Hand-over after today's visit.

The customer is a brand that sells craft and science kits online. They want a motorised spirograph drawing machine that a child of 8 or older builds with a parent. It loops a felt pen by itself while the paper turns, so that a rosette grows. First order: 20,000 a year.

What they need:

- **Drawing:** rosettes at least 80 mm across on their 120 mm round paper. The first full ring of loops is done within 5 s. Children change the pattern by hand.
- **Pen and paper:** their own felt pen, 8 mm thick and about 83 mm long with its cap. Ordinary paper clips hold the paper and stand up to 2 mm above it.
- **Power:** two AA cells, 3 V, 0.6 W running. Cells are not supplied.
- **Table space:** 260 x 140 mm while drawing.
- **Post:** everything packs into a box of 200 x 140 x 40 mm inside and weighs under 140 g without cells. The box is dropped from 1 m.
- **Building:** hand tools only, no solder and no glue. Most of their returns on such kits are "couldn't get it to work", so heights and positions should come right without measuring.
- **Handling:** with the base held, a 3 N sideways push on the pen where it is gripped leaves nothing bent.
- **Use:** dry rooms. Toy standards EN 71-1 and EN 62115 apply.

They sell at about 15 euros, so the packed kit has to leave us at 4 euros or less, tools spread over the first year.

On our side it is the usual kit works: injection moulding, sheet cutting, small presses, saws and drills, printing and packing. Outside we have toolmakers, platers, turners, wire and fastener makers, extruders, foam and card converters, and importers of small motors and electrical parts.

## Design

## What the brief comes down to

Two motions are needed: the paper turns slowly, and the pen runs a small closed loop several times per turn. The forces are tiny. I estimate the pen's drag at 0.1 N at most. The harder demands are 140 g, a flat box, 4 euros, and a builder who can't measure.

The worst load is the 3 N push on the pen. The arm levers it up. With the pen 86.5 mm from the crank pin and the post 51 mm beyond it, the post takes 3 x 86.5 / 51 = 5 N and the pin 8 N.

## One motor, two motions

| Option | Result |
|---|---|
| A motor each for pen and paper | 29 g more: 150 g, and 1.2 W. Too heavy and too thirsty |
| One motor, gears to the paper | At 73 mm between axes and 5.5:1, the large gear is 124 mm across |
| **One motor, crank above, belt below** | A 36 mm pulley does it, and the belt slips if the platter is held |

A double-shaft TT gear motor (3 V, 0.6 W, 48:1) turns both ends at about 100 rpm. Its upper end cranks the pen arm. Its lower end drives the belt.

Belt ratio: (33.4 + 1.5) / (4.8 + 1.5) = 5.5, so the platter turns at 18 rpm. The ratio isn't a whole number, so each ring falls beside the last.

Torque with the long stroke: 0.1 N x 21.7 mm at the pen, plus 0.1 N x 48 mm / 5.5 at the platter, is about 3 mN·m before friction. The motor gives 15.

## Guiding the pen

The far end of the arm could hang on a second link, but that adds a bar and a joint. A slot over a fixed post needs neither. The post stands 61 mm from the crank axis.

With a 5 mm crank, the pen's loop is 10 mm one way and 2 x 5 x (1 + 71.5 / 61) = 21.7 mm the other, less the play. Holes at 10 mm double it. The post then works 51 to 71 mm from the pin, inside a slot that runs from 40 to 82.

The pen sits on a strip that swivels on the arm. Swung square to the arm, it draws a rosette about 95 mm across.

## Heights that set themselves

Every fixed height comes from a face that a piece is pushed against:

- The crank wheel's socket floor meets the shaft's end, which puts the wheel 3.1 mm above the platter.
- The drive pulley meets the lower end. The platter's pulley stops on its spindle. Both grooves come out 30.65 mm above the table.
- The post is pressed through its flange until it meets the bench.
- Under the arm, a loose sleeve stands on each rod: 39 mm long on the post's lowest collar, 9.9 mm on the crank wheel's boss. A collar is pushed down onto it. Set by eye, these collars would leave the arm's height to the builder.

Only the crank pin's cap and the pen are set by hand, each against paper. The pen goes down until its nib meets the sheet. The cap is pushed down onto a slip, for 0.15 mm of play. At the post the arm has 1 mm above and below, so a pen in line with the arm can follow the platter by 1 mm each way.

## A steady platter on a 2 mm spindle

A bearing only as thick as the base would let the platter flap. The T-strip carries a boss up to the platter's hub and a spigot down through the base: 20.4 mm of bearing. With 0.24 mm of play at its ends the platter tilts 0.7 degrees, or 0.7 mm at the rim. That leaves 2.4 mm under the crank wheel for paper clips, and 1.3 mm between platter and gearbox for their wire, which is about 1 mm thick. With the boss and the spindle 0.8 mm shorter, only 0.5 mm would be left there.

## Rods under a push

The post's lever is 49 mm from the flange to the arm: 5 x 49 / 0.785 mm³ = 312 MPa. Soft wire would be at its limit, so the rods are hardened bolt steel, which yields at about 640 MPa in class 8.8.

The crank pin stands in a blind hole 6.2 mm deep, so nothing hangs down toward the clips. In a hole of 4.2 mm the 8 N there, with the roll from a push 16 mm above the arm, would press the ABS at about 45 MPa, which is about its strength. The wheel's bosses are 2 mm taller for that: 45 x (4.2 / 6.2)² = 21 MPa. With ribs 0.25 mm wide the pin would sit half as tight again, so they are 0.17 mm wide and hold it with about 45 N. Whether a child can pull that by hand has to be tested.

## Pieces and processes

Moulding the base, platter and arm in 2 mm ABS would add about 30 g, which breaks the mass limit, and would need three large tools. Laser-cut plywood needs none.

| Piece | Material | Process and what it asks |
|---|---|---|
| Base, platter, arm | Plywood, 2 mm | Laser; flat outlines. The arm's crank hole is drilled |
| Legs (4) | ABS | Extruded 5 x 5 with a bore, sawn to 40 |
| Sleeves (2) | ABS | Extruded 4 mm tube with a 2.2 mm bore, sawn to 39 and 9.9 |
| Crank wheel, platter pulley | ABS | Moulded between slides; one tool, changed hub inserts |
| Drive pulley | HDPE | Moulded between slides |
| T-strip, pen strip | ABS | Moulded, with draft |
| White gear (2) | Acetal | Moulded; platter hub and post flange |
| Collars (3), rod caps (2) | LDPE | Moulded; soft enough to slide by hand |
| Pen angle | Steel DC01, 0.8 mm | Progressive die, tumbled, nickel-plated |
| Post, spindle, crank pin | Bolt steel 23MnB4 | Cut from wire on a header; knurled where a hub stays put |

Bought: gear motor, battery holder with knife switch and leads, a 60 x 1.5 mm round belt, pen, rubber band, screws, bolts and lock nuts.

## Wires without solder

The holder comes with its leads riveted on. Their bare ends are twisted through the motor's tabs while the motor is still in the hand. The red lead runs round the gearbox on the base, the black one over it. No lead crosses a moving joint.

## Building and changing things

1. Post and flange, legs, T-strip and battery holder go on the base.
2. The wired motor is bolted down.
3. The platter with its spindle drops in, and its pulley is pressed on from below.
4. Drive pulley, belt, crank wheel and pin follow, then the sleeves with their collars.
5. The arm goes over both rods, then the caps, pen and band.

To draw, the pen is taken out, uncapped, and set 3 mm lower in its band. The cell nearer the motor comes out last: it has to be lifted 8.5 mm and moved sideways past the crank wheel.

## Check against the brief

| Target | Verdict |
|---|---|
| Rosette 80 mm | To be tested: the pen reaches about 95 mm, but ordinary clips can lie in its way |
| First ring in 5 s | Met: 60 / 18 = 3.3 s at rated speed |
| Pattern changed by hand | Met by the swivel; a new stroke means lifting the arm off |
| 120 mm paper, 8 mm pen | Met: platter 122 mm; the band holds the pen |
| Clips 2 mm above the paper | Not shown above the platter: 2.4 mm is free, but the 0.4 mm to spare must cover the paper and the plywood's warp and thickness, still to be worked out. Below it, 1.3 mm is free for a wire of about 1 mm, but a spread clip has to be tried: see the first weak spot |
| Two AA cells, 3 V, 0.6 W | Met: two 1.5 V cells in series, and 3 V x 0.2 A = 0.6 W at the motor's rating |
| Dry rooms | Met: our steel pieces are nickel-plated, and bare plywood serves indoors |
| 260 x 140 mm | Met: 233 x 122 mm with the long stroke |
| Box 200 x 140 x 40 mm | Met: the largest pieces are 167 mm long and 122 mm wide; motor on its side over the plywood, 28.4 mm |
| Under 140 g | Not shown: the machine is 121 g without cells. Leaflet, packing and the changes named below have 19 g left and must be weighed |
| Hand tools, no solder or glue | Met: screwdriver, small hex key, pliers. Pressing force to be tested |
| Heights without measuring | Met: sleeves cut to length set the arm, and the pen goes down until it meets the paper |
| 3 N push on the pen | Not shown in full: 21 MPa in the crank pin's hole is about half the strength of ABS, and 312 MPa in the post about half its yield. The bosses' bending and the flange screws' hold are still to be worked out and tested |
| 1 m drop, EN 71-1, EN 62115 | Missed on heat from a short or a stall, for want of a fuse. The rest is to be tested |
| 4 euros | Not costed: needed before release, at 20,000 a year with tools. Laser-cut plywood, one motor, the shared wheel tool and the white gear's two uses serve it |

Weak spots, all still open:

- The gearbox's top begins 0.8 mm beyond the platter's rim and lies 2 mm below the platter, or 1.3 mm at the worst wobble. A clip that stands out further passes over it if only its wire, about 1 mm thick, lies under the platter. Spread by the plywood, a clip may hang lower than its wire and catch, so this has to be tried.
- An 80 mm rosette leaves 20 mm of paper outside it. A clip that reaches further in gets under the pen. Set straight, a 28 x 7 mm clip must stand out 8 mm, and the motor's shaft turns 73 - 61 - 2.7 = 9.3 mm from the rim. The leaflet shows it at 45 degrees: it then spans (28 - 7) x 0.71 + 7 = 22 mm and need stand out only 2 mm, but its grip has to be tested.
- With the long stroke, the pen can run off the paper once it is swung past about 100 degrees, and can touch the crank wheel near 140. Nothing stops it yet: the strip needs a stop against the arm.
- The platter overhangs the legs, so I estimate that 3 N on its rim tips the machine. The legs must move out on a longer base, for which the box has room.
- The rods' ends stand up above the arm, and bare they could hurt a child. Closed caps 10 mm across cover both. The post's is pushed home on its end, and their hold has to be tested.
- The flange and hub screws bite in only 2 mm of plywood and strip if overtightened. Unless they survive trials with children, bolts and nuts must replace them.
- Twisted wire ends can work loose, so they need a pull test. There is no fuse against a stalled motor. A short or a stall can burn a child, so the holder needs a resettable fuse between its two cells, sized by test. In the plus lead it would miss a paper clip lying across the holder's bare tags. Its rating has to be found by stalling the motor and shorting the tags. Its place has to be worked out with the holder's maker, as the switch's jaw is riveted straight to a cell's contact.

The model that follows doesn't have the fuse, the pen strip's stop or the longer base yet. They hold up its release, the fuse for safety.

design.py (build123d, millimetres) builds the pieces and their assembly, and ends with product, the parts list, where each made piece names the folder of its shop programs. Its other words: bodies: what moves as one, the first standing still; joins: how the copies of a body hold; joints: a tree, each at 0 in the pose drawn; holds_by: the pair that keeps a setting, or hand, or load; stops: copies that meet at the end of a range; loops: pins that close a linkage; couples: gears, screws, belts and cables; cables: drawn only; order: each copy with the way it comes from, and how far; show: about six seconds of the product at work; comes_out: pulls right out; along: threaded on before the wire is fixed; bends: pressed aside as the other moves; in_place: wound, tied or threaded where it sits; yearly: how many are made in a year; spec: the ratings, loads, sizes and flows of such a product; drives: what moves each axis; tools: tool points with their payload. Part 1 of 2:

FILE: design.py
"""Motorised plywood spirograph: one gear motor swings a pen arm by a crank and turns the platter by a belt."""

import math

from build123d import *


# Stock and fits
PLY = 2
ROD_D, ROD_CHAMFER = 2, 0.3  # 2 mm model shaft
GRIP_BORE, RUN_BORE = 1.97, 2.2  # pressed on a rod's knurl, and loose on a rod
COLLAR_BORE = 1.9  # soft polyethylene takes a tighter fit
PILOT, WOOD_PILOT, CLEAR = 1.6, 1.5, 2.2  # for 2 mm screws
CUT_RUN, CUT_CLEAR = 2.3, 2.4  # laser-cut holes for a rod and for a screw
SHORT_SCREW_L, ANGLE_SCREW_L, LONG_SCREW_L = 4, 5, 7
LOW_HEAD_H = 0.7  # the long screws' heads lie nearly flush
LEAD_IN = 0.3
DRAFT, BORE_DRAFT, ROOT_R = 1, 0.5, 0.45
PITCH = 5  # hole grid of the plastic strips and pulleys

# Base and legs
BASE_L, BASE_W, BASE_R = 167, 97, 4
LEG_W, LEG_H, LEG_R = 5, 40, 0.4
LEG_X, LEG_Y = 80, 45
BASE_TOP = LEG_H + PLY
WINDOW_X, WINDOW_W, WINDOW_R = 46, 13, 3  # clears the motor's lower strap hook
SHAFT_HOLE = 8

# The three upright axes, on the base's centre line
PLATTER_X, CRANK_X, POST_X = -61.5, 11.5, 72.5

# Platter, post and rods
PLATTER_D, PLATTER_TOP = 122, 64.8
POST_L, SPINDLE_L, CRANK_PIN_L = 62, 32.8, 25  # each goes to the end of its seat
COLLAR_D, COLLAR_H = 5.2, 3
SLEEVE_D = 4  # loose on a rod, under a collar
ROD_CAP_D, ROD_CAP_T, ROD_CAP_R = 10, 2, 0.8  # the broad head that closes a rod cap
END_FLOAT = 1  # over and under the arm at the post, and between the spindle's bearing and its pulley
PIN_FLOAT = 0.15  # the crank pin's cap is pushed down onto a slip of paper, so that the arm can't roll

# White gear: the platter's hub and the post's flange
MODULE, PRESSURE_ANGLE, BACKLASH = 0.5, 20, 0.06
HUB_TEETH, HUB_BOSS_D, HUB_H, HUB_PCD = 42, 5.5, 7, 11
HUB_T = SHORT_SCREW_L - PLY  # its screws bite in the plywood's whole thickness

# T-strip: the spindle's bearing
T_STEM_W, T_STEM_H, T_HOLES, T_CORNER_R = 6, 5.2, 9, 1
T_HEAD_W, T_HEAD_L, T_HEAD_H = 26, 11.5, 2.5
T_FIRST, T_END = -2 * PITCH, 2.4
T_HEAD_X = T_FIRST + PITCH / 2
T_SCREWS = (T_FIRST, T_FIRST + 7 * PITCH)
BEARING_D, SPIGOT_D, SPIGOT_PLAY = 6.4, 5.2, 0.2  # a boss up to the platter's hub, and a spigot down through the base
BEARING_BORE, BEARING_LAND = 2.15, 10  # straight in the middle, with draft toward both ends; the platter tilts 0.7 degrees at most

# Pulleys and belt
WHEEL_D, WHEEL_H, WHEEL_ROOT_D, WHEEL_DISH_D, WHEEL_WEB = 36, 4.5, 33.4, 31, 1.3
WHEEL_HUB_D, WHEEL_HUB_H, WHEEL_BOSS_D, WHEEL_BOSS_H = 5.6, 6, 4, 7.2
WHEEL_RIB_W, WHEEL_RIB_H, WHEEL_BRIDGE_W = 1, 3, 2.4
PIN_BORE, PIN_FLOOR = 2.12, 1  # the crank pin's blind holes, which clear it down to the floor
CRUSH_RIBS, CRUSH_RIB_W, CRUSH_GRIP = 3, 0.17, 1.95  # they hold the pin with about 45 N, so that a hand can move it
SOCKET_DEPTH, SOCKET_BOSS_D, SOCKET_PLAY = 2, 8, 0.15
GROOVE_FLARE = 20
DRIVE_ROOT_D, BELT_CORD = 4.8, 1.5
CRANK_R = PITCH  # the pin stands in an inner hole; an outer one doubles the stroke

# Arm, measured from its crank hole
ARM_W, ARM_R, ARM_TOP = 12, 2, 90
ARM_TAIL, ARM_TIP = 89, -62
SLOT_FROM, SLOT_L, SLOT_W = 40, 42, 3
SWIVEL_X, ARM_HOLE_STEP = -44, 2.5
CRANK_HOLE = 2.1  # drilled, as a cut hole would let the pen rock

# Pen strip and steel angle, measured from the swivel
STRIP_W, STRIP_T, STRIP_NOSE, STRIP_BACK, STRIP_ROW = 10, 2.2, 23.5, 8, 2.6
STRIP_PAD_D, STRIP_PAD_H = 5.4, 2.6  # friction face on the arm
STRIP_BOSS_D, STRIP_BOSS_H = 4, 2.2  # under the angle's screws, which pass over the arm
STRIP_TOP = STRIP_PAD_H + STRIP_T
STRIP_LEG_H, STRIP_LEG_W, STRIP_LEG_DRAFT, STRIP_LEG_R, STRIP_LEG_HOLE = 12.5, 12.5, 2, 0.5, 3
ANGLE_T, ANGLE_BEND_R, ANGLE_TIP_R = 0.8, 0.8, STRIP_W / 2 - STRIP_ROW
ANGLE_PAIR, ANGLE_SINGLE = 11, 16.5  # holes, from the heel
ANGLE_SLANT = math.degrees(math.atan2(ANGLE_SINGLE - ANGLE_PAIR, STRIP_ROW))  # the way that the tapered flanks face

# Felt pen and rubber band. The pen stands capped; to draw, the cap comes off and the pen is pushed down in its band.
PEN_D, PEN_BARREL_L, PEN_WALL = 8, 50, 0.7
CAP_L, CAP_TOP_D, CAP_END_D, CAP_FLUTES = 27, 7.6, 5.8, 10
PLUG_D, PLUG_H, PLUG_FLANGE = 6, 6.5, 0.8
NIB_D, NIB_Z, NIB_L = 2.2, 3, 16
PEN_NECK_D, PEN_NECK_L, PEN_NOSE_D = 6, 7, 3.6
PEN_BORE, PEN_TOP = PEN_D - 2 * PEN_WALL, CAP_L + PEN_BARREL_L
PEN_X = -STRIP_NOSE - PEN_D / 2
BAND_W = 2.6
BAND_PRESS = 0.2  # the stretched band is drawn this far into the pen and the angle
BAND_TURNS = [(3.4, 1.6, 3, -5), (5.4, 2.2, -6, 0), (7.4, 2.6, 7, 3), (9.6, 1.8, -7, 10)]  # height, bulge and two slants of each turn

# TT gear motor, measured from its output shaft
CASE_W, CASE_H, CASE_R = 22.4, 18.8, 4.5
CASE_WALL = 1.3
CASE_REAR, CRADLE_REAR, CRADLE_H = 25.8, 36.7, 17.2
LUG_L, LUG_W, LUG_T, LUG_HOLE = 5, 5, 2.6, 2.8
HOOK_X, HOOK_L, HOOK_W, HOOK_H = 29.2, 4, 5.4, 1.8
NUB_D, NUB_H = 4, 1.5
MOUNT_X, MOUNT_Y, MOUNT_D = 20.3, 8.75, 3
CASE_SCREW_X, CASE_SCREW_Y, CASE_SCREW_L, CASE_SCREW_SINK = 23, 5.8, 14, 2
PEG_AT, PEG_D, PEG_H = 8.3, 1.5, 2.5
SHAFT_D, SHAFT_FLATS, SHAFT_L, SHAFT_FLAT_L = 5.4, 3.7, 37, 8  # TT output shaft
SHAFT_BORE, SHAFT_BORE_L = 1.7, 9  # its screw hole, the same at both ends
GEAR_PLAY = 0.1
PINION_TEETH, CROWN_TEETH = 8, 24
STAGES = [(9, 36, 0.35), (16, 29, 0), (14, 31, 0.15)]  # pinion, wheel and shift: 48:1 with the crown stage
IDLER_X, IDLER_L = MODULE * sum(STAGES[0][:2]) / 2, 17.6
GEAR_END = CASE_H / 2 - CASE_WALL - GEAR_PLAY
CROWN_OUT_R, CROWN_IN_R, CROWN_Z = 6.6, 5.5, (-4.2, -2.8, -1.65)  # underside, tooth root and tooth tip
WHEEL_Z = [(-7.2, -4.6), (3, 4.9), (5.2, 7.5)]  # faces of the three spur wheels
PINION_X, PINION_L = 16.3, 4.5
CAN_D, CAN_H, CAN_L = 20, 15, 20.2  # size 130 motor
CAN_WALL, CAN_BOSS_D, CAN_BOSS_L = 0.5, 6, 1.6
END_CAP_L, END_BOSS_D, END_BOSS_L, END_KEY_L, END_KEY_W = 4.8, 9, 2, 2, 3.4
END_CAP_WALL, PINION_SHIFT = 1.2, 0.3
CORE_D, CORE_FROM, CORE_L, COMMUTATOR_D = 12.6, 4.5, 9, 4
TAB_X, TAB_Y, TAB_W, TAB_T = CAN_L + 2.3, 7.8, 2.2, 0.3
STRAP_W, STRAP_T, STRAP_R = 8.6, 0.7, 4
STRAP_EYE_W, STRAP_EYE_L, STRAP_EYE_R, STRAP_WINDOW_L = 11.2, 12, 1.5, 7
MOTOR_Z = BASE_TOP + CASE_H / 2

# Battery holder for two IEC R6 (AA) cells, measured from the middle of its underside
HOLDER_X, HOLDER_Y = 28.5, 28.5
HOLDER_L, HOLDER_W, HOLDER_H, HOLDER_END, HOLDER_SIDE = 56.5, 31.5, 15, 1.3, 1.2
HOLDER_FLOOR = 1.5
HOLDER_LOW, HOLDER_WING_H, HOLDER_WING = 8, 13.5, (6.5, 8.5, 22, 24.5)
HOLDER_SLOT_X, HOLDER_SLOT_L = 16, 4.5
HOLDER_BARB, HOLDER_RIB_H = 0.6, 4  # the wings' overhang on the cells
HOLDER_SCREW_Y, HOLDER_HOLE_STEP, SUNK_HEAD_D = 8, 7.5, 4.5  # for ISO 10642 M2
CELL_D, CELL_L, CELL_Y = 14.3, 50.3, 7.35
CELL_Z = HOLDER_FLOOR + CELL_D / 2
CONTACT_D, CONTACT_T, RIVET_D, RIVET_HEAD_D, RIVET_HEAD_T, TAG_T = 7.6, 0.5, 2, 3.6, 0.5, 0.4
TAG_L, TAG_W = 5, 2
CONTACT_X = HOLDER_L / 2 - HOLDER_END - CONTACT_T
SPRING_WIRE, SPRING_FREE, SPRING_PRESS = 0.5, 7, 0.3  # the free length reaches the shortest IEC R6 cell
LEVER_L, LEVER_W, LEVER_T, LEVER_UPRIGHT = 32, 4.6, 0.6, 90
LEVER_OFF = TAG_T + RIVET_HEAD_T
LEVER_STOP_W, LEVER_STOP_Z = 2, 4.5
JAW_W, JAW_PINCH = 5, 0.2  # the jaw's cheek stands this far in the lever's way
LEAD_D, TWIST_D = 1.4, 0.8

CRANK_ANGLE, PLATTER_ANGLE, SWIVEL_ANGLE, LEVER_ANGLE = -7, -75, 8, 38
PIN_X = CRANK_X + CRANK_R * math.cos(math.radians(CRANK_ANGLE))
PIN_Y = CRANK_R * math.sin(math.radians(CRANK_ANGLE))
ARM_ANGLE = math.degrees(math.atan2(-PIN_Y, POST_X - PIN_X))

# Heights, each set by a face that its piece is pushed home against
WHEEL_UNDER = MOTOR_Z + SHAFT_L / 2 - SOCKET_DEPTH  # the socket's floor, on the shaft's upper end
CRANK_PIN_Z = WHEEL_UNDER + PIN_FLOOR  # the floor of its hole
PULLEY_UNDER = MOTOR_Z - SHAFT_L / 2 - WHEEL_H  # both belt pulleys; the small one lies against the shaft's lower end
BELT_Z = PULLEY_UNDER + WHEEL_H / 2
SPINDLE_Z = PLATTER_TOP - PLY - SPINDLE_L  # between the platter's underside and the floor of the pulley's bore
BEARING_H = PLATTER_TOP - PLY - HUB_H - BASE_TOP  # the hub runs on its top
SPIGOT_L = BASE_TOP - PULLEY_UNDER - WHEEL_HUB_H - END_FLOAT
BEARING_MID = (BEARING_H - SPIGOT_L) / 2
POST_Z = LEG_H - HUB_H  # pressed through its flange down to the bench
POST_SLEEVE_L = ARM_TOP - PLY - END_FLOAT - 2 * COLLAR_H - BASE_TOP  # between the post's two collars
CRANK_SLEEVE_L = ARM_TOP - PLY - COLLAR_H - WHEEL_UNDER - WHEEL_BOSS_H  # between the wheel's boss and the pin's collar
ROD_CAP_DEPTH = POST_Z + POST_L - ARM_TOP - END_FLOAT  # the post's cap is pushed home on its end

UP = (Align.CENTER, Align.CENTER, Align.MIN)
DOWN = (Align.CENTER, Align.CENTER, Align.MAX)

LEG_PLACES = [(x, y) for x in (-LEG_X, LEG_X) for y in (-LEG_Y, LEG_Y)]
FLANGE_SCREWS = [(POST_X, side * HUB_PCD / 2) for side in (-1, 1)]
T_STRIP_SCREWS = [(PLATTER_X + x, 0) for x in T_SCREWS]
T_STEM_HOLES = [(T_FIRST + k * PITCH, 0) for k in range(T_HOLES)]
T_HEAD_HOLES = [(x, k * PITCH) for x, _ in T_STEM_HOLES[:2] for k in (-2, -1, 1, 2)]
WHEEL_HOLES = [(i * radius, j * radius) for radius in (PITCH, 2 * PITCH) for i, j in ((1, 0), (0, 1), (-1, 0), (0, -1))]
MOTOR_BOLTS = [(CRANK_X + MOUNT_X, side * MOUNT_Y) for side in (-1, 1)]
HOLDER_BOLTS = [(HOLDER_X, HOLDER_Y + side * HOLDER_SCREW_Y) for side in (-1, 1)]
HUB_SCREWS = [(side * HUB_PCD / 2, 0) for side in (-1, 1)]
ANGLE_SCREWS = [(ANGLE_PAIR - STRIP_NOSE, side * STRIP_ROW) for side in (-1, 1)]
ARM_HOLES = [(SWIVEL_X - (4 * group + i) * ARM_HOLE_STEP, j * ARM_HOLE_STEP) for group in (0, 1) for i, j in ((0, 0), (1, 1), (1, -1), (2, 0))]


def polar(radius, degrees):
    return radius * math.cos(math.radians(degrees)), radius * math.sin(math.radians(degrees))


def gear_outline(teeth, shift=0, phase=0):
    """Involute teeth of the common module; one tooth points along phase."""
    alpha = math.radians(PRESSURE_ANGLE)
    pitch_r = MODULE * teeth / 2
    base_r, root_r = pitch_r * math.cos(alpha), pitch_r - MODULE * (1.25 - shift)
    tip_r = pitch_r + MODULE * (1 + 0.7 * shift if shift > 0 else 1 + shift)

    def half(r):
        a = math.acos(min(base_r / r, 1))
        return math.degrees((math.pi / 2 + 2 * shift * math.tan(alpha)) / teeth - BACKLASH / 2 / pitch_r + math.tan(alpha) - alpha - math.tan(a) + a)

    start_r = max(base_r, root_r)
    flank = [start_r, (start_r + tip_r) / 2, tip_r]
    edges = []
    for k in range(teeth):
        at = phase + 360 * k / teeth
        rise = [polar(r, at - half(r)) for r in flank]
        fall = [polar(r, at + half(r)) for r in reversed(flank)]
        foot, heel = polar(root_r, at - half(start_r)), polar(root_r, at + half(start_r))
        if start_r > root_r:
            edges += [Edge.make_line(foot, rise[0]), Edge.make_line(fall[-1], heel)]
        edges += [Edge.make_three_point_arc(*rise), Edge.make_line(rise[-1], fall[0]), Edge.make_three_point_arc(*fall)]
        edges.append(Edge.make_line(heel, polar(root_r, at + 360 / teeth - half(start_r))))
    return Face(Wire(edges))


def flatted(diameter, across):
    """A circle with two flats, across Y."""
    with BuildSketch() as outline:
        Circle(diameter / 2)
        Rectangle(diameter + 1, across, mode=Mode.INTERSECT)
    return outline.sketch


def groove_section(root_d, outer_d, z):
    """A round-bottomed V groove for the belt, in the XZ plane."""
    r = BELT_CORD / 2 + 0.05
    centre = root_d / 2 + r
    dx, dz = polar(r, 90 + GROOVE_FLARE)
    mouth = outer_d / 2 + 0.2
    spread = dz + (mouth - centre - dx) * math.tan(math.radians(GROOVE_FLARE))
    with BuildSketch(Plane.XZ) as section:
        with BuildLine():
            ThreePointArc((centre + dx, z + dz), (root_d / 2, z), (centre + dx, z - dz))
            Polyline((centre + dx, z - dz), (mouth, z - spread), (mouth, z + spread), (centre + dx, z + dz))
        make_face()
    return section.sketch


def rims(part, diameter, *heights):
    """The circular edges of that diameter at those heights."""
    return [e for e in part.edges().filter_by(GeomType.CIRCLE) if abs(2 * e.radius - diameter) < 1e-3 and any(abs(e.arc_center.Z - z) < 1e-3 for z in heights)]


# Plywood


def make_base():
    with BuildPart() as base:
        with BuildSketch():
            RectangleRounded(BASE_L, BASE_W, BASE_R)
            with Locations(*LEG_PLACES, *T_STRIP_SCREWS, *HOLDER_BOLTS):
                Circle(CUT_CLEAR / 2, mode=Mode.SUBTRACT)
            with Locations(*FLANGE_SCREWS):
                Circle(WOOD_PILOT / 2, mode=Mode.SUBTRACT)
            with Locations((POST_X, 0)):
                Circle(CUT_RUN / 2, mode=Mode.SUBTRACT)
            with Locations((PLATTER_X, 0)):
                Circle((SPIGOT_D + SPIGOT_PLAY) / 2, mode=Mode.SUBTRACT)
            with Locations(*MOTOR_BOLTS):
                Circle(MOUNT_D / 2, mode=Mode.SUBTRACT)
            with Locations((CRANK_X, 0)):
                Circle(SHAFT_HOLE / 2, mode=Mode.SUBTRACT)
            with Locations((WINDOW_X, 0)):
                RectangleRounded(WINDOW_W, WINDOW_W, WINDOW_R, mode=Mode.SUBTRACT)
        extrude(amount=PLY)
    return base.part


def make_platter():
    with BuildPart() as platter:
        with BuildSketch():
            Circle(PLATTER_D / 2)
            with Locations(*HUB_SCREWS):
                Circle(WOOD_PILOT / 2, mode=Mode.SUBTRACT)
        extrude(amount=PLY)
    return platter.part


def make_arm():
    with BuildPart() as arm:
        with BuildSketch():
            with Locations(((ARM_TAIL + ARM_TIP) / 2, 0)):
                RectangleRounded(ARM_TAIL - ARM_TIP, ARM_W, ARM_R)
            with Locations((SLOT_FROM + SLOT_L / 2, 0)):
                Rectangle(SLOT_L, SLOT_W, mode=Mode.SUBTRACT)
            with Locations(*ARM_HOLES):
                Circle(CUT_CLEAR / 2, mode=Mode.SUBTRACT)
        extrude(amount=PLY)
        Hole(CRANK_HOLE / 2)
    return arm.part


# Plastic


def make_leg():
    with BuildPart() as leg:
        with BuildSketch():
            RectangleRounded(LEG_W, LEG_W, LEG_R)
            Circle(PILOT / 2, mode=Mode.SUBTRACT)
        extrude(amount=LEG_H)
    return leg.part


def make_collar():
    with BuildPart() as collar:
        Cylinder(COLLAR_D / 2, COLLAR_H, align=UP)
        Hole(COLLAR_BORE / 2)
        chamfer(rims(collar, COLLAR_BORE, 0, COLLAR_H), LEAD_IN)
        fillet(rims(collar, COLLAR_D, COLLAR_H), LEAD_IN)
    return collar.part


def make_rod_cap():
    """A collar closed by a broad head, so that the rod's end can't hurt a child"""
    with BuildPart() as cap:
        Cylinder(COLLAR_D / 2, ROD_CAP_DEPTH, align=UP)
        with Locations((0, 0, ROD_CAP_DEPTH)):
            Cylinder(ROD_CAP_D / 2, ROD_CAP_T, align=UP)
        fillet(rims(cap, ROD_CAP_D, ROD_CAP_DEPTH, ROD_CAP_DEPTH + ROD_CAP_T), ROD_CAP_R)
        Cylinder(COLLAR_BORE / 2, ROD_CAP_DEPTH, align=UP, mode=Mode.SUBTRACT)
        chamfer(rims(cap, COLLAR_BORE, 0), LEAD_IN)
    return cap.part


def sleeve(length):
    """Round tube, sawn to the length that sets the arm's height"""
    with BuildPart() as tube:
        Cylinder(SLEEVE_D / 2, length, align=UP)
        Hole(RUN_BORE / 2)
    return tube.part


def make_post_sleeve():
    return sleeve(POST_SLEEVE_L)


def make_crank_sleeve():
    return sleeve(CRANK_SLEEVE_L)


def make_white_gear():
    teeth = gear_outline(HUB_TEETH)
    with BuildPart() as gear:
        with BuildSketch() as wheel:
            add(teeth)
            fillet([v for v in wheel.vertices() if v.center().length < MODULE * HUB_TEETH / 2], 0.38 * MODULE)
        extrude(amount=HUB_T)
        with BuildSketch(Plane.XY.offset(HUB_T)):
            Circle(HUB_BOSS_D / 2)
        extrude(amount=HUB_H - HUB_T, taper=DRAFT)
        fillet(rims(gear, HUB_BOSS_D, HUB_T), 2 * ROOT_R)
        Hole(GRIP_BORE / 2)
        with PolarLocations(HUB_PCD / 2, 4):
            Hole(CLEAR / 2)
        chamfer(rims(gear, GRIP_BORE, 0, HUB_H), LEAD_IN)
    return gear.part


def make_t_strip():
    mouth = BEARING_BORE + (BEARING_H + SPIGOT_L - BEARING_LAND) * math.tan(math.radians(BORE_DRAFT))
    with BuildPart() as strip:
        with BuildSketch():
            with Locations((T_HEAD_X, 0)):
                RectangleRounded(T_HEAD_L, T_HEAD_W, T_CORNER_R)
        extrude(amount=T_HEAD_H, taper=DRAFT)
        with BuildSketch():
            with Locations((T_FIRST + (T_HOLES - 1) * PITCH / 2, 0)):
                RectangleRounded((T_HOLES - 1) * PITCH + 2 * T_END, T_STEM_W, T_CORNER_R)
        extrude(amount=T_STEM_H, taper=DRAFT)
        roots = strip.edges().filter_by_position(Axis.Z, T_HEAD_H - 0.01, T_HEAD_H + 0.01).filter_by_position(Axis.Y, -T_STEM_W / 2, T_STEM_W / 2)
        fillet(roots.filter_by_position(Axis.X, T_FIRST - T_END, 0), ROOT_R)
        with BuildSketch():
            Circle(BEARING_D / 2)
        extrude(amount=BEARING_H, taper=DRAFT)
        with BuildSketch():
            Circle(SPIGOT_D / 2)
        extrude(amount=-SPIGOT_L, taper=DRAFT)
        chamfer(strip.faces().sort_by(Axis.Z)[0].edges(), LEAD_IN)
        with BuildSketch(Plane.XZ):
            Polygon((0, -SPIGOT_L), (mouth / 2, -SPIGOT_L), *[(BEARING_BORE / 2, BEARING_MID + end * BEARING_LAND / 2) for end in (-1, 1)], (mouth / 2, BEARING_H), (0, BEARING_H), align=None)
        revolve(axis=Axis.Z, mode=Mode.SUBTRACT)
        with Locations(*T_STEM_HOLES[4::2]):
            Hole(RUN_BORE / 2)
        with Locations(T_STEM_HOLES[0], *T_STEM_HOLES[1::2], *T_HEAD_HOLES):
            Hole(PILOT / 2)
        chamfer(rims(strip, RUN_BORE, T_STEM_H) + rims(strip, mouth, BEARING_H), LEAD_IN)
    return strip.part


def crank_pin_hole():
    """The room of a drafted blind hole with straight crush ribs, down from its mouth"""
    depth = WHEEL_BOSS_H - PIN_FLOOR
    with BuildPart() as hole:
        with BuildSketch():
            Circle(PIN_BORE / 2)
        extrude(amount=-depth, taper=BORE_DRAFT)
        with PolarLocations(PIN_BORE / 2, CRUSH_RIBS):
            Box(PIN_BORE / 2, CRUSH_RIB_W, depth, align=DOWN, mode=Mode.SUBTRACT)
        Cylinder(CRUSH_GRIP / 2, depth, align=DOWN)
        Cone(CRUSH_GRIP / 2 - LEAD_IN, CRUSH_GRIP / 2 + LEAD_IN, 2 * LEAD_IN, align=DOWN)
    return hole.part


def pulley(socket):
    """The 36 mm dished pulley: four ribs, each with two bosses for a crank pin. Its hub takes the motor's shaft and a screw, or else the spindle."""
    groove, hole = groove_section(WHEEL_ROOT_D, WHEEL_D, WHEEL_H / 2), crank_pin_hole()
    flats = flatted(SHAFT_D + SOCKET_PLAY, SHAFT_FLATS + SOCKET_PLAY)
    with BuildPart() as wheel:
        Cylinder(WHEEL_D / 2, WHEEL_H, align=UP)
        revolve(groove, Axis.Z, mode=Mode.SUBTRACT)
        with BuildSketch(Plane.XY.offset(WHEEL_H)):
            Circle(WHEEL_DISH_D / 2)
        extrude(amount=WHEEL_WEB - WHEEL_H, taper=DRAFT, mode=Mode.SUBTRACT)
        web = Plane.XY.offset(WHEEL_WEB)
        with BuildSketch(web):
            with PolarLocations(0, 2, angular_range=180):
                Rectangle(WHEEL_DISH_D + 0.5, WHEEL_RIB_W)
            if socket:
                Circle(SOCKET_BOSS_D / 2)
        extrude(amount=WHEEL_RIB_H - WHEEL_WEB)
        rise = WHEEL_BOSS_H - WHEEL_WEB
        for angle in (0, 90):
            with BuildSketch(web):
                Rectangle(2 * PITCH, WHEEL_BRIDGE_W, rotation=angle)
            extrude(amount=WHEEL_HUB_H - WHEEL_WEB, taper=DRAFT)  # level with the hub, clear of its screw
        with BuildSketch(web):
            with Locations(*WHEEL_HOLES):
                Circle(WHEEL_BOSS_D / 2)
        extrude(amount=rise, taper=DRAFT)
        with BuildSketch(web):
            Circle(WHEEL_HUB_D / 2)
        extrude(amount=WHEEL_HUB_H - WHEEL_WEB, taper=DRAFT)
        fillet([e for floor in wheel.faces().filter_by(Plane.XY).filter_by_position(Axis.Z, 0.1, WHEEL_WEB + 0.1) for e in floor.edges()], ROOT_R)
        with Locations(*[(x, y, WHEEL_BOSS_H) for x, y in WHEEL_HOLES]):
            add(hole, mode=Mode.SUBTRACT)
        bore, floor = (CLEAR, 0) if socket else (GRIP_BORE, SPINDLE_Z - PULLEY_UNDER)
        with Locations((0, 0, WHEEL_HUB_H)):
            Hole(bore / 2, WHEEL_HUB_H - floor)
        chamfer(rims(wheel, bore, WHEEL_HUB_H), LEAD_IN)
        if socket:  # TT output shaft
            extrude(flats, SOCKET_DEPTH, mode=Mode.SUBTRACT)
            chamfer(wheel.faces().sort_by(Axis.Z)[0].inner_wires()[0].edges(), LEAD_IN)
    return wheel.part


def make_crank_wheel():
    return pulley(socket=True)


def make_platter_pulley():
    return pulley(socket=False)


def make_drive_pulley():
    """Caps the TT output shaft's lower end: a socket takes the flats, and a screw holds it up"""
    groove = groove_section(DRIVE_ROOT_D, SOCKET_BOSS_D, WHEEL_H / 2)
    flats = Plane.XY.offset(WHEEL_H) * flatted(SHAFT_D + SOCKET_PLAY, SHAFT_FLATS + SOCKET_PLAY)
    with BuildPart() as wheel:
        Cylinder(SOCKET_BOSS_D / 2, WHEEL_H + SOCKET_DEPTH, align=UP)
        revolve(groove, Axis.Z, mode=Mode.SUBTRACT)
        extrude(flats, SOCKET_DEPTH, mode=Mode.SUBTRACT)
        Hole(CLEAR / 2)
        chamfer(wheel.faces().sort_by(Axis.Z)[-1].inner_wires()[0].edges() + rims(wheel, CLEAR, 0), LEAD_IN)
    return wheel.part


def strip_leg_inside(z):
    """X of the drafted inner face of the pen strip's leg at that height."""
    return STRIP_T - STRIP_NOSE - (STRIP_PAD_H - z) * math.tan(math.radians(STRIP_LEG_DRAFT))


def make_pen_strip():
    foot = STRIP_TOP - STRIP_LEG_H
    with BuildPart() as strip:
        with BuildSketch(Plane.YZ.offset(-STRIP_NOSE)) as leg:
            Polygon((-STRIP_LEG_W / 2, foot), (STRIP_LEG_W / 2, foot), (STRIP_W / 2, STRIP_PAD_H), (-STRIP_W / 2, STRIP_PAD_H), align=None)
            fillet(leg.vertices().group_by(Axis.Y)[0], STRIP_LEG_R)
            lowest = foot + STRIP_LEG_HOLE
            with Locations(*[(side * STRIP_ROW, lowest + k * PITCH) for side in (-1, 1) for k in (0, 1)], (0, lowest + PITCH / 2)):
                Circle(PILOT / 2, mode=Mode.SUBTRACT)
        extrude(amount=STRIP_T)
        inside = Plane((strip_leg_inside(STRIP_PAD_H), 0, STRIP_PAD_H), z_dir=(math.cos(math.radians(STRIP_LEG_DRAFT)), 0, -math.sin(math.radians(STRIP_LEG_DRAFT))))
        split(bisect_by=inside, keep=Keep.BOTTOM)
        with BuildSketch(Plane.XY.offset(STRIP_PAD_H)):
            round_end = STRIP_BACK - STRIP_W / 2
            with Locations((round_end, 0)):
                Circle(STRIP_W / 2)
                Rectangle(round_end + STRIP_NOSE, STRIP_W, align=(Align.MAX, Align.CENTER))
        extrude(amount=STRIP_T)
        with BuildSketch(Plane.XY.offset(STRIP_PAD_H)):
            Circle(STRIP_PAD_D / 2)
        extrude(amount=-STRIP_PAD_H, taper=DRAFT)
        with BuildSketch(Plane.XY.offset(STRIP_PAD_H)):
            with Locations(*ANGLE_SCREWS):
                Circle(STRIP_BOSS_D / 2)
        extrude(amount=-STRIP_BOSS_H, taper=DRAFT)
        with Locations(*[(k * PITCH, 0) for k in range(-3, 2)]):
            Hole(CLEAR / 2)
        with Locations(*[((k + 0.5) * PITCH, side * STRIP_ROW) for k in range(-4, 1) for side in (-1, 1)]):
            Hole(PILOT / 2)
    return strip.part


# Steel


def angle_leg(start):
    """One leg of the steel angle, along X from start, with the heel at x = 0."""
    with BuildSketch() as leg:
        with BuildLine():
            corner = Vector(ANGLE_PAIR, STRIP_ROW) + polar(ANGLE_TIP_R, ANGLE_SLANT)
            nose = Vector(ANGLE_SINGLE, 0) + polar(ANGLE_TIP_R, ANGLE_SLANT)
            Polyline((start, 0), (start, STRIP_W / 2), (ANGLE_PAIR, STRIP_W / 2))
            RadiusArc((ANGLE_PAIR, STRIP_W / 2), corner, ANGLE_TIP_R)
            Line(corner, nose)
            RadiusArc(nose, (ANGLE_SINGLE + ANGLE_TIP_R, 0), ANGLE_TIP_R)
            mirror(about=Plane.XZ)
        make_face()
        with Locations((ANGLE_PAIR, STRIP_ROW), (ANGLE_PAIR, -STRIP_ROW), (ANGLE_SINGLE, 0)):
            Circle(CLEAR / 2, mode=Mode.SUBTRACT)
    return leg.sketch


def make_pen_angle():
    outer = ANGLE_BEND_R + ANGLE_T
    leg = angle_leg(outer)
    upright = Plane((ANGLE_T, 0, 0), x_dir=(0, 0, 1), z_dir=(-1, 0, 0)) * leg
    with BuildPart() as angle:
        with BuildSketch(Plane.XZ):
            with Locations((outer, outer)):
                Circle(outer)
                Circle(ANGLE_BEND_R, mode=Mode.SUBTRACT)
            Rectangle(outer, outer, align=Align.MIN, mode=Mode.INTERSECT)
        extrude(amount=STRIP_W / 2, both=True)
        extrude(leg, ANGLE_T, dir=(0, 0, 1))
        extrude(upright, ANGLE_T, dir=(-1, 0, 0))
    return angle.part


def rod(length):
    """A 2 mm model shaft. The post and the spindle are knurled where their hubs sit"""
    with BuildPart() as pin:
        Cylinder(ROD_D / 2, length, align=UP)
        chamfer(pin.edges().filter_by(GeomType.CIRCLE), ROD_CHAMFER)
    return pin.part


def make_post():
    return rod(POST_L)


def make_spindle():
    return rod(SPINDLE_L)


def make_crank_pin():
    return rod(CRANK_PIN_L)


# Bought: the gear motor


def case_half(side):
    """The upper (1) or lower (-1) half of the gearbox case."""
    way = (0, 0, side)
    cradle, room = flatted(CASE_W, CRADLE_H), flatted(CAN_D + GEAR_PLAY, CAN_H + GEAR_PLAY)
    pegs = [(-PEG_AT, y) for y in (-PEG_AT, PEG_AT)]
    mounts = [(MOUNT_X, y) for y in (-MOUNT_Y, MOUNT_Y)]
    screws = [(CASE_SCREW_X, y) for y in (-CASE_SCREW_Y, CASE_SCREW_Y)]
    with BuildPart() as case:
        with BuildSketch() as plan:
            with Locations((-CASE_W / 2, 0)):
                Rectangle(CASE_W / 2 + CASE_REAR, CASE_W, align=(Align.MIN, Align.CENTER))
            fillet(plan.vertices().group_by(Axis.X)[0], CASE_R)
        extrude(amount=CASE_H / 2, both=True)
        fillet([e for e in case.edges() if abs(e.center().Z) > CASE_H / 2 - 0.01], 0.5)
        extrude(Plane.YZ.offset(CASE_REAR) * cradle, CRADLE_REAR - CASE_REAR)
        extrude(Plane.YZ.offset(CASE_REAR) * room, CRADLE_REAR - CASE_REAR, mode=Mode.SUBTRACT)
        with BuildSketch() as lug:
            with Locations((-CASE_W / 2, 0)):
                Rectangle(LUG_L, LUG_W, align=(Align.MAX, Align.CENTER))
            fillet(lug.vertices().group_by(Axis.X)[0], 1.2)
            with Locations((-CASE_W / 2 - LUG_L / 2, 0)):
                Circle(LUG_HOLE / 2, mode=Mode.SUBTRACT)
        extrude(amount=LUG_T / 2, both=True)
        split(bisect_by=Plane.XY, keep=Keep.TOP if side > 0 else Keep.BOTTOM)
        with BuildSketch() as hollow:
            with Locations((CASE_WALL - CASE_W / 2, 0)):
                Rectangle(CASE_W / 2 - CASE_WALL + CASE_REAR - CAN_BOSS_L, CASE_W - 2 * CASE_WALL, align=(Align.MIN, Align.CENTER))
            fillet(hollow.vertices().group_by(Axis.X)[0], CASE_R - CASE_WALL)
            with Locations(*pegs):
                Circle(PEG_D + 0.1, mode=Mode.SUBTRACT)
            with Locations(*mounts, *screws):
                Circle(MOUNT_D / 2 + 1.2, mode=Mode.SUBTRACT)
        extrude(max(hollow.faces(), key=lambda f: f.area), CASE_H / 2 - CASE_WALL, dir=way, mode=Mode.SUBTRACT)
        with Locations(Plane.YZ.offset(CASE_REAR)):
            Cylinder((CAN_BOSS_D + GEAR_PLAY) / 2, 2 * CAN_BOSS_L + 1, mode=Mode.SUBTRACT)
        with Locations((HOOK_X + HOOK_L / 2, 0, side * (CRADLE_H + HOOK_H) / 2)):
            Box(HOOK_L, HOOK_W, HOOK_H)
        with Locations((HOOK_X - 0.6, 0, side * CRADLE_H / 2)):
            Box(1.2, HOOK_W, 3, mode=Mode.SUBTRACT)
        Hole((SHAFT_D + GEAR_PLAY) / 2)
        with Locations(*mounts):
            Hole(MOUNT_D / 2)
        with Locations((IDLER_X, 0)):
            Cylinder(ROD_D / 2, IDLER_L, mode=Mode.SUBTRACT)
        with Locations(*[(x, y, CASE_SCREW_SINK - CASE_H / 2) for x, y in screws]):
            Cylinder(ROD_D / 2, CASE_SCREW_L + 0.5, align=UP, mode=Mode.SUBTRACT)
            Cylinder(ROD_D, CASE_SCREW_SINK, align=DOWN, mode=Mode.SUBTRACT)
        with Locations(*pegs):
            Cylinder(PEG_D / 2, PEG_H, align=UP, mode=Mode.SUBTRACT if side > 0 else Mode.ADD)
        if side > 0:
            with Locations((IDLER_X, 0, CASE_H / 2)):
                Cylinder(NUB_D / 2, NUB_H, align=UP)
    return case.part


def make_upper_case():
    return case_half(1)


def make_lower_case():
    return case_half(-1)


def make_idler_pin():
    return rod(IDLER_L)


def make_crown_gear():
    teeth, _, shift = STAGES[0]
    under, root, tip = CROWN_Z
    pinion = Plane.XY.offset(-GEAR_END) * gear_outline(teeth, shift)
    with BuildPart() as tooth:
        with BuildSketch(Plane.YZ.offset(CROWN_IN_R)):
            Polygon((-0.5, root), (0.5, root), (0.1, tip), (-0.1, tip), align=None)
        extrude(amount=CROWN_OUT_R - CROWN_IN_R - 0.1)
    with BuildPart() as gear:
        extrude(pinion, under + GEAR_END, dir=(0, 0, 1))
        with Locations((0, 0, under)):
            Cylinder(CROWN_OUT_R, root - under, align=UP)
            Cylinder(ROD_D, WHEEL_Z[1][0] - GEAR_PLAY - under, align=UP)
        with PolarLocations(0, CROWN_TEETH, start_angle=180 / CROWN_TEETH):
            add(tooth.part)
        Hole((ROD_D + GEAR_PLAY) / 2)
    return gear.part


def make_second_gear():
    low, high = WHEEL_Z[0]
    wheel = Plane.XY.offset(low) * gear_outline(STAGES[0][1], -STAGES[0][2])
    pinion = Plane.XY.offset(high) * gear_outline(STAGES[1][0], STAGES[1][2])
    with BuildPart() as gear:
        extrude(wheel, high - low, dir=(0, 0, 1))
        extrude(pinion, WHEEL_Z[2][0] - GEAR_PLAY - high, dir=(0, 0, 1))
        with Locations((0, 0, -GEAR_END)):
            Cylinder(SHAFT_D / 2 + 1, GEAR_END + low, align=UP)
        Hole((SHAFT_D + GEAR_PLAY) / 2)
    return gear.part


def make_third_gear():
    low, high = WHEEL_Z[1]
    wheel = Plane.XY.offset(low) * gear_outline(STAGES[1][1], -STAGES[1][2])
    pinion = Plane.XY.offset(high) * gear_outline(STAGES[2][0], STAGES[2][2], 180 / STAGES[2][0])
    with BuildPart() as gear:
        extrude(wheel, high - low, dir=(0, 0, 1))
        extrude(pinion, GEAR_END - high, dir=(0, 0, 1))
        Hole((ROD_D + GEAR_PLAY) / 2)
    return gear.part


def make_output_shaft():
    low, high = WHEEL_Z[2]
    wheel = Plane.XY.offset(low) * gear_outline(STAGES[2][1], -STAGES[2][2], -CRANK_ANGLE)
    flats = flatted(SHAFT_D, SHAFT_FLATS)
    with BuildPart() as shaft:
        extrude(flats, SHAFT_L / 2, both=True)
        Cylinder(SHAFT_D / 2, SHAFT_L - 2 * SHAFT_FLAT_L)
        extrude(wheel, high - low, dir=(0, 0, 1))
        with Locations((0, 0, high)):
            Cylinder(SHAFT_D / 2 + 1, GEAR_END - high, align=UP)
        with Locations(*[(0, 0, end * (SHAFT_L - SHAFT_BORE_L) / 2) for end in (-1, 1)]):
            Cylinder(SHAFT_BORE / 2, SHAFT_BORE_L, mode=Mode.SUBTRACT)
    return shaft.part


# The size 130 motor's parts lie along Z, from the can's front face, with the flats across Y.


def make_motor_pinion():
    teeth = gear_outline(PINION_TEETH, PINION_SHIFT, -90)
    with BuildPart() as pinion:
        extrude(teeth, PINION_L, dir=(0, 0, 1))
        Hole(ROD_D / 2)
    return pinion.part


def cap_keys():
    """The end cap's four keys, which reach into notches in the can's rim."""
    outside, inside = flatted(CAN_D, CAN_H), flatted(CAN_D - 2 * CAN_WALL, CAN_H - 2 * CAN_WALL)
    with BuildSketch(Plane.XY.offset(CAN_L - END_KEY_L)) as keys:
        with PolarLocations(0, 2, angular_range=180):
            Rectangle(CAN_D + 1, END_KEY_W)
        add(outside, mode=Mode.INTERSECT)
        add(inside, mode=Mode.SUBTRACT)
    return keys.sketch


def make_motor_can():
    outside, inside = flatted(CAN_D, CAN_H), flatted(CAN_D - 2 * CAN_WALL, CAN_H - 2 * CAN_WALL)
    keys = cap_keys()
    with BuildPart() as can:
        extrude(outside, CAN_L)
        extrude(Plane.XY.offset(CAN_WALL) * inside, CAN_L, mode=Mode.SUBTRACT)
        Cylinder(CAN_BOSS_D / 2, CAN_BOSS_L, align=DOWN)
        Hole((ROD_D + GEAR_PLAY / 2) / 2)
        extrude(keys, END_KEY_L, mode=Mode.SUBTRACT)
    return can.part


def make_end_cap():
    outside, inside = flatted(CAN_D, CAN_H), flatted(CAN_D - 2 * END_CAP_WALL, CAN_H - 2 * END_CAP_WALL)
    keys = cap_keys()
    with BuildPart() as cap:
        extrude(Plane.XY.offset(CAN_L) * outside, END_CAP_L)
        fillet(cap.edges().group_by(Axis.Z)[-1], 1)
        extrude(Plane.XY.offset(CAN_L) * inside, END_CAP_L - END_CAP_WALL, mode=Mode.SUBTRACT)
        extrude(keys, END_KEY_L)
        with Locations((0, 0, CAN_L + END_CAP_L)):
            Cylinder(END_BOSS_D / 2, END_BOSS_L, align=UP)
            Hole((ROD_D + GEAR_PLAY / 2) / 2)
        with Locations(*[(side * (COMMUTATOR_D + TAB_T) / 2, -CAN_H / 2, TAB_X) for side in (-1, 1)]):
            Box(TAB_T, 4, TAB_W, mode=Mode.SUBTRACT)
    return cap.part


def make_magnet():
    with BuildPart() as magnet:
        with BuildSketch(Plane.XY.offset(CORE_FROM - 2)):
            Circle(CAN_D / 2 - CAN_WALL)
            Circle(CORE_D / 2 + 0.4, mode=Mode.SUBTRACT)
            with Locations((CAN_D / 2, 0)):
                Rectangle(CAN_D - 7, CAN_H - 3, mode=Mode.INTERSECT)
        extrude(amount=CORE_L + 4)
    return magnet.part


def make_armature():
    """Shaft, laminations, windings and commutator as one solid"""
    with BuildPart() as rotor:
        with BuildSketch(Plane.XY.offset(CORE_FROM)):  # three laminated poles
            Circle(CORE_D / 2)
            Circle(CORE_D / 2 - 1, mode=Mode.SUBTRACT)
            with PolarLocations(CORE_D / 2, 3, start_angle=60):
                Rectangle(4, 2, mode=Mode.SUBTRACT)
            with PolarLocations(CORE_D / 4, 3):
                Rectangle(CORE_D / 2 - 1, 2)
        extrude(amount=CORE_L)
        with Locations((0, 0, CORE_FROM + CORE_L / 2)):  # windings
            with PolarLocations(CORE_D / 4, 3):
                Box(3, 5, CORE_L + 4)
        with Locations((0, 0, PINION_X - CASE_REAR)):
            Cylinder(ROD_D / 2, CASE_REAR - PINION_X + CAN_L + END_CAP_L + END_BOSS_L + 1, align=UP)
        with Locations((0, 0, CAN_WALL + GEAR_PLAY)):  # thrust sleeve and commutator
            Cylinder(COMMUTATOR_D / 2, CAN_L + END_CAP_L - END_CAP_WALL - CAN_WALL - 2 * GEAR_PLAY, align=UP)
    return rotor.part


def make_brush():
    """A leaf on the commutator, bent out under the end cap as a wire tab."""
    with BuildPart() as brush:
        with Locations((COMMUTATOR_D / 2, -CAN_H / 2 - TAB_T, 0)):
            Box(TAB_T, CAN_H / 2 + 2, TAB_W, align=(Align.MIN, Align.MIN, Align.CENTER))
            Box(TAB_Y + TAB_W / 2 - COMMUTATOR_D / 2, TAB_T, TAB_W, align=(Align.MIN, Align.MIN, Align.CENTER))
        with Locations(Plane.XZ.offset(CAN_H / 2) * Pos(TAB_Y, 0)):
            Cylinder(0.5, 1, mode=Mode.SUBTRACT)
    return brush.part


def make_strap():
    start, back = HOOK_X - 2, CASE_REAR + CAN_L + END_CAP_L + END_BOSS_L
    with BuildPart() as strap:
        with BuildSketch(Plane.XZ):
            with Locations((back, 0)):
                with Locations((STRAP_T, 0)):
                    RectangleRounded(2 * back, CRADLE_H + 2 * STRAP_T, STRAP_R + STRAP_T, align=(Align.MAX, Align.CENTER))
                RectangleRounded(2 * back, CRADLE_H, STRAP_R, align=(Align.MAX, Align.CENTER), mode=Mode.SUBTRACT)
            with Locations((start, 0)):
                Rectangle(back, CASE_W, align=(Align.MIN, Align.CENTER), mode=Mode.INTERSECT)
        extrude(amount=STRAP_EYE_W / 2, both=True)
        with BuildSketch():  # a wider eye round each hook
            with Locations((start + STRAP_EYE_L / 2, 0)):
                RectangleRounded(STRAP_EYE_L, STRAP_EYE_W, STRAP_EYE_R)
                Rectangle(back, STRAP_W, align=(Align.MIN, Align.CENTER))
            with Locations((HOOK_X + STRAP_WINDOW_L / 2, 0)):
                Rectangle(STRAP_WINDOW_L, HOOK_W + 0.4, mode=Mode.SUBTRACT)
        extrude(amount=CASE_W / 2, both=True, mode=Mode.INTERSECT)
        with Locations(Plane.YZ.offset(back)):
            Cylinder(ROD_D, 3, mode=Mode.SUBTRACT)
    return strap.part


# Bought: the battery holder and cells


def holder_wing():
    """A rise of the side wall that curls over the cell and keeps it in."""
    a, b, c, d = HOLDER_WING
    r, outside = HOLDER_W / 2 - HOLDER_SIDE - CELL_Y, HOLDER_W / 2
    barb = (CELL_Y + r - HOLDER_BARB, CELL_Z + math.sqrt(r**2 - (r - HOLDER_BARB) ** 2))
    with BuildPart() as wing:
        with BuildSketch(Plane.YZ):
            with BuildLine():
                Polyline((outside, CELL_Z), (outside, HOLDER_LOW), (CELL_Y + r, HOLDER_LOW), (CELL_Y + r, CELL_Z))
                TangentArc((CELL_Y + r, CELL_Z), barb, tangent=(0, 1))
                Polyline(barb, (barb[0] + 0.3, HOLDER_WING_H), (outside - 0.8, HOLDER_WING_H))
                TangentArc((outside, CELL_Z), (outside - 0.8, HOLDER_WING_H), tangent=(0, 1))
            make_face()
        extrude(amount=d, dir=(1, 0, 0))
        with BuildSketch(Plane.XZ) as side:
            Polygon((a, HOLDER_LOW), (d, HOLDER_LOW), (c, HOLDER_WING_H), (b, HOLDER_WING_H), align=None)
            fillet(side.vertices().group_by(Axis.Y)[-1], 1.5)
        extrude(amount=HOLDER_W, both=True, mode=Mode.INTERSECT)
        mirror(about=Plane.YZ)
    return wing.part


def make_holder_tray():
    inner, wings = HOLDER_L / 2 - HOLDER_END, holder_wing()
    with BuildPart() as tray:
        Box(HOLDER_L, HOLDER_W, HOLDER_H, align=UP)
        fillet(tray.edges().filter_by(Axis.X).group_by(Axis.Z)[-1], 4)
        with Locations((0, 0, HOLDER_FLOOR)):
            Box(2 * inner, HOLDER_W - 2 * HOLDER_SIDE, HOLDER_H, align=UP, mode=Mode.SUBTRACT)
        with Locations((0, 0, HOLDER_LOW)):
            Box(2 * inner, HOLDER_W, HOLDER_H, align=UP, mode=Mode.SUBTRACT)
        with PolarLocations(0, 2):
            add(wings)
        with GridLocations(HOLDER_HOLE_STEP, 0, 4, 1):  # ribs between the cells
            Box(HOLDER_HOLE_STEP / 2, 1, HOLDER_RIB_H, align=UP)
        with Locations(Plane.YZ.offset(HOLDER_L / 2)):
            with Locations((-CELL_Y, CELL_Z)):  # the lever's boss
                Cylinder(LEVER_W / 2, LEVER_OFF, align=UP)
            with Locations((-CELL_Y - (LEVER_W + LEVER_STOP_W) / 2, CELL_Z + LEVER_STOP_Z)):  # its stop when upright
                Box(LEVER_STOP_W, LEVER_STOP_W, LEVER_OFF + LEVER_T, align=UP)
        with Locations(Plane.YZ):
            with Locations((-CELL_Y, CELL_Z), (CELL_Y, CELL_Z)):
                Cylinder(RIVET_D / 2, HOLDER_L + 4, mode=Mode.SUBTRACT)
        with GridLocations(HOLDER_HOLE_STEP, 0, 5, 1):
            Hole(CLEAR / 2)
        with BuildSketch():
            with Locations((HOLDER_SLOT_X, 0)):
                SlotOverall(HOLDER_SLOT_L, CUT_CLEAR)
        extrude(amount=HOLDER_FLOOR, mode=Mode.SUBTRACT)
        with Locations((0, -HOLDER_SCREW_Y, HOLDER_FLOOR), (0, HOLDER_SCREW_Y, HOLDER_FLOOR)):
            CounterSinkHole(CLEAR / 2, SUNK_HEAD_D / 2, HOLDER_FLOOR, 90)
    return tray.part


def rivet(grip):
    """A contact rivet through an end wall; z = 0 is the wall's inner face."""
    with BuildPart() as contact:
        Cylinder(CONTACT_D / 2, CONTACT_T, align=DOWN)
        Cylinder(RIVET_D / 2, grip, align=UP)
        with Locations((0, 0, grip)):
            Cylinder(RIVET_HEAD_D / 2, RIVET_HEAD_T, align=UP)
        fillet(contact.edges().group_by(Axis.Z)[-1], 0.3)
    return contact.part


def make_contact_rivet():
    return rivet(HOLDER_END + TAG_T)


def make_switch_rivet():
    return rivet(HOLDER_END + LEVER_OFF + LEVER_T)


def make_lead_tag():
    with BuildPart() as tag:
        with BuildSketch():
            Circle(RIVET_HEAD_D / 2)
            Rectangle(TAG_W, TAG_L, align=(Align.CENTER, Align.MAX))
            Circle(RIVET_D / 2, mode=Mode.SUBTRACT)
        extrude(amount=TAG_T)
    return tag.part


def make_cell_spring():
    """A conical coil of three turns, SPRING_FREE long without a cell. It stands as fitted, drawn a little into the cell that it presses on."""
    height, large, small, steps = 2 * CONTACT_X - CELL_L + SPRING_PRESS - SPRING_WIRE, (CONTACT_D - SPRING_WIRE) / 2, 2.2, 36
    points = [(*polar(large + (small - large) * k / steps, 3 * 360 * k / steps), SPRING_WIRE / 2 + height * k / steps) for k in range(steps + 1)]
    with BuildPart() as spring:
        with BuildLine() as coil:
            Spline(*points)
        with BuildSketch(Plane(coil.line @ 0, z_dir=coil.line % 0)):
            Circle(SPRING_WIRE / 2)
        sweep()
    return spring.part


def make_switch_lever():
    with BuildPart() as lever:
        with BuildSketch():
            SlotCenterPoint((LEVER_L / 2 - LEVER_W / 4, 0), (0, 0), LEVER_W)
            Circle(RIVET_D / 2 + 0.05, mode=Mode.SUBTRACT)
        extrude(amount=LEVER_T)
        with BuildSketch():  # stiffening bead
            SlotCenterPoint((LEVER_L * 0.45, 0), (LEVER_W, 0), 1.2)
        extrude(amount=LEVER_T / 2, mode=Mode.SUBTRACT)
    return lever.part


def make_switch_jaw():
    """The sprung fork that the lever shuts into, with a flared lip."""
    low, gap = -LEVER_W / 2, LEVER_OFF + LEVER_T
    pinch, flare = gap - JAW_PINCH, gap + LEVER_T
    with BuildPart() as jaw:
        with BuildSketch(Plane.YZ):
            Polygon((low - TAG_T, 0), (2.5, 0), (2.5, TAG_T), (low, TAG_T), (low, gap), (1.5, pinch), (3.5, flare),
                    (3.5, flare + TAG_T), (1.5, pinch + TAG_T), (low - TAG_T, gap + TAG_T), align=None)
        extrude(amount=JAW_W / 2, both=True)
        Cylinder(RIVET_D / 2, TAG_T, align=UP, mode=Mode.SUBTRACT)
    return jaw.part


def make_cell():
    with BuildPart() as cell:  # IEC R6
        Cylinder(CELL_D / 2, CELL_L - 1.2, align=UP)
        fillet(cell.edges().filter_by(GeomType.CIRCLE), 0.5)
        Cylinder(2.55, CELL_L, align=UP)
    return cell.part


# Bought: pen, band, belt and screws. The pen's parts are measured from the end of its cap.


def make_pen_barrel():
    neck = CAP_L - PEN_NECK_L
    with BuildPart() as barrel:
        with BuildSketch(Plane.XZ):
            Polygon((NIB_D / 2, NIB_Z + 4), (PEN_NOSE_D / 2, NIB_Z + 4), (PEN_NOSE_D / 2, neck - 6), (PEN_NECK_D / 2, neck), (PEN_NECK_D / 2, CAP_L), (PEN_D / 2, CAP_L),
                    (PEN_D / 2, PEN_TOP), (PEN_BORE / 2, PEN_TOP), (PEN_BORE / 2, CAP_L + 1), (NIB_D / 2, neck), align=None)
        revolve(axis=Axis.Z)
    return barrel.part


def make_pen_nib():
    with BuildPart() as nib:
        with Locations((0, 0, NIB_Z)):
            Cylinder(NIB_D / 2, NIB_L, align=UP)
        fillet(nib.edges().group_by(Axis.Z)[0], NIB_D / 2 - 0.2)
    return nib.part


def make_pen_plug():
    with BuildPart() as plug:
        with Locations((0, 0, PEN_TOP)):
            Cylinder(PLUG_D / 2, PLUG_H, align=UP)
        fillet(plug.edges().group_by(Axis.Z)[-1], PLUG_D / 2 - 0.3)
        with Locations((0, 0, PEN_TOP)):
            Cylinder(PEN_D / 2, PLUG_FLANGE, align=UP)
            Cylinder(PEN_BORE / 2, 4, align=DOWN)
    return plug.part


def make_pen_cap():
    neck = CAP_L - PEN_NECK_L
    with BuildPart() as cap:
        with BuildSketch(Plane.XZ) as section:
            Polygon((0, 0), (CAP_END_D / 2, 0), (CAP_TOP_D / 2, neck), (CAP_TOP_D / 2, CAP_L), (PEN_NECK_D / 2, CAP_L), (PEN_NECK_D / 2, neck - 0.5), (PEN_NOSE_D / 2, 1.2), (0, 1.2), align=None)
            fillet(section.vertices().group_by(Axis.Y)[0].sort_by(Axis.X)[-1], 1.2)
        revolve(axis=Axis.Z)
        lean = math.degrees(math.atan2((CAP_TOP_D - CAP_END_D) / 2, neck))
        with PolarLocations((CAP_TOP_D + CAP_END_D) / 4 + 0.2, CAP_FLUTES):
            with Locations(Location((0, 0, neck / 2 + 1), (0, lean, 0))):
                Cylinder(0.45, neck - 4, mode=Mode.SUBTRACT)
    return cap.part


def band_outline(grow):
    """What the band wraps: the pen and the angle's upright. The origin is on the pen's axis."""
    r, corner = PEN_D / 2, Vector(PEN_D / 2, STRIP_W / 2)
    touch = Vector(polar(r, math.degrees(math.atan2(corner.Y, corner.X) + math.acos(r / corner.length))))
    with BuildSketch() as outline:
        with BuildLine():
            Polyline(touch, corner, (r + ANGLE_T, corner.Y), (r + ANGLE_T, -corner.Y), (r, -corner.Y), (touch.X, -touch.Y))
            ThreePointArc((touch.X, -touch.Y), (-r, 0), touch)
        make_face()
        if grow:
            offset(amount=grow)
    return outline.sketch

def band_turn(height, bulge, roll, pitch):
    outline = band_outline(bulge - BAND_PRESS)
    with BuildPart() as turn:
        extrude(outline, BAND_W / 2, both=True)
        fillet(turn.edges().group_by(Axis.Z)[0] + turn.edges().group_by(Axis.Z)[-1], 0.8)
    return Location((0, 0, height), (roll, pitch, 0)) * turn.part


def make_rubber_band():
    """One loop, wound four times round the pen and the angle; its turns are one solid"""
    turns, wrapped = [band_turn(*turn) for turn in BAND_TURNS], band_outline(-BAND_PRESS)
    with BuildPart() as band:
        for turn in turns:
            add(turn)
        extrude(wrapped, 20, both=True, mode=Mode.SUBTRACT)
    return band.part


def make_belt():
    """Stretched over both pulleys; the origin is on the platter's axis."""
    large, small, span = (WHEEL_ROOT_D + BELT_CORD) / 2, (DRIVE_ROOT_D + BELT_CORD) / 2, CRANK_X - PLATTER_X
    leave = math.degrees(math.acos((large - small) / span))
    a, b = Vector(polar(large, leave)), Vector(polar(small, leave)) + (span, 0)
    with BuildPart() as belt:
        with BuildLine() as path:
            Line(a, b)
            ThreePointArc(b, (span + small, 0), (b.X, -b.Y))
            Line((b.X, -b.Y), (a.X, -a.Y))
            ThreePointArc((a.X, -a.Y), (-large, 0), a)
        with BuildSketch(Plane(a, x_dir=(0, 0, 1), z_dir=b - a)):
            Circle(BELT_CORD / 2)
        sweep(path=path.wire())
    return belt.part


def cross_recess(head_d):
    with BuildPart() as recess:
        Cone(head_d * 0.1, head_d * 0.3, head_d * 0.25, align=DOWN)
        with BuildSketch():
            with PolarLocations(0, 2, angular_range=180):
                Rectangle(head_d, head_d * 0.14)
        extrude(amount=-head_d, mode=Mode.INTERSECT)
    return recess.part


def pan_screw(d, length, head_d, head_h, point, tip_d):
    recess = cross_recess(head_d)
    with BuildPart() as screw:
        with BuildSketch(Plane.XZ):
            with BuildLine():
                Polyline((head_d * 0.32, head_h), (0, head_h), (0, -length), (tip_d / 2, -length), (d / 2, point - length), (d / 2, 0), (head_d / 2, 0), (head_d / 2, head_h * 0.45))
                TangentArc((head_d / 2, head_h * 0.45), (head_d * 0.32, head_h), tangent=(0, 1))
            make_face()
        revolve(axis=Axis.Z)
        with Locations((0, 0, head_h)):
            add(recess, mode=Mode.SUBTRACT)
    return screw.part


def pointed_screw(length):
    return pan_screw(2, length, 3.8, 1.6, 1.6, 0.4)


def flat_ended_screw(length, head_h=1.3):
    """A tapping screw without a point, so that its whole length bites in thin pieces."""
    return pan_screw(2, length, 3.6, head_h, 0.3, 1.4)


def make_short_screw():
    return flat_ended_screw(SHORT_SCREW_L)


def make_angle_screw():
    return flat_ended_screw(ANGLE_SCREW_L)


def make_long_screw():
    return flat_ended_screw(LONG_SCREW_L, LOW_HEAD_H)


def make_crank_screw():
    return pointed_screw(12)


def make_case_screw():
    return pointed_screw(CASE_SCREW_L)


def make_holder_bolt():
    with BuildPart() as bolt:  # ISO 10642 M2 x 6
        with BuildSketch(Plane.XZ):
            Polygon((0, 0), (0, -6), (0.8, -6), (1, -5.8), (1, 1 - SUNK_HEAD_D / 2), (SUNK_HEAD_D / 2, 0), align=None)
        revolve(axis=Axis.Z)
        with BuildSketch():
            RegularPolygon(0.65, 6, major_radius=False)
        extrude(amount=-0.8, mode=Mode.SUBTRACT)
    return bolt.part


def make_motor_bolt():
    return pan_screw(2.5, 25, 5, 2.1, 0.3, 1.9)


def make_swivel_bolt():
    return pan_screw(2, 10, 4, 1.6, 0.25, 1.5)


def nylon_insert_nut(d, across, hexagon_h, height):
    """Stays tight on plywood that the motor shakes"""
    with BuildPart() as nut:
        with BuildSketch():
            RegularPolygon(across / 2, 6, major_radius=False)
        extrude(amount=hexagon_h)
        with Locations((0, 0, hexagon_h)):
            Cone(0.47 * across, 0.4 * across, height - hexagon_h, align=UP)
        Hole(d / 2)
    return nut.part


def make_motor_nut():
    return nylon_insert_nut(2.5, 5, 2, 2.75)


def make_lock_nut():
    return nylon_insert_nut(2, 4, 1.6, 2.2)


# Places
FLIP = Rot(180, 0, 0)
GEARBOX = Pos(CRANK_X, 0, MOTOR_Z)
MOTOR = GEARBOX * Plane.YZ.offset(CASE_REAR).location
CRANK = Pos(CRANK_X, 0) * Rot(0, 0, CRANK_ANGLE)
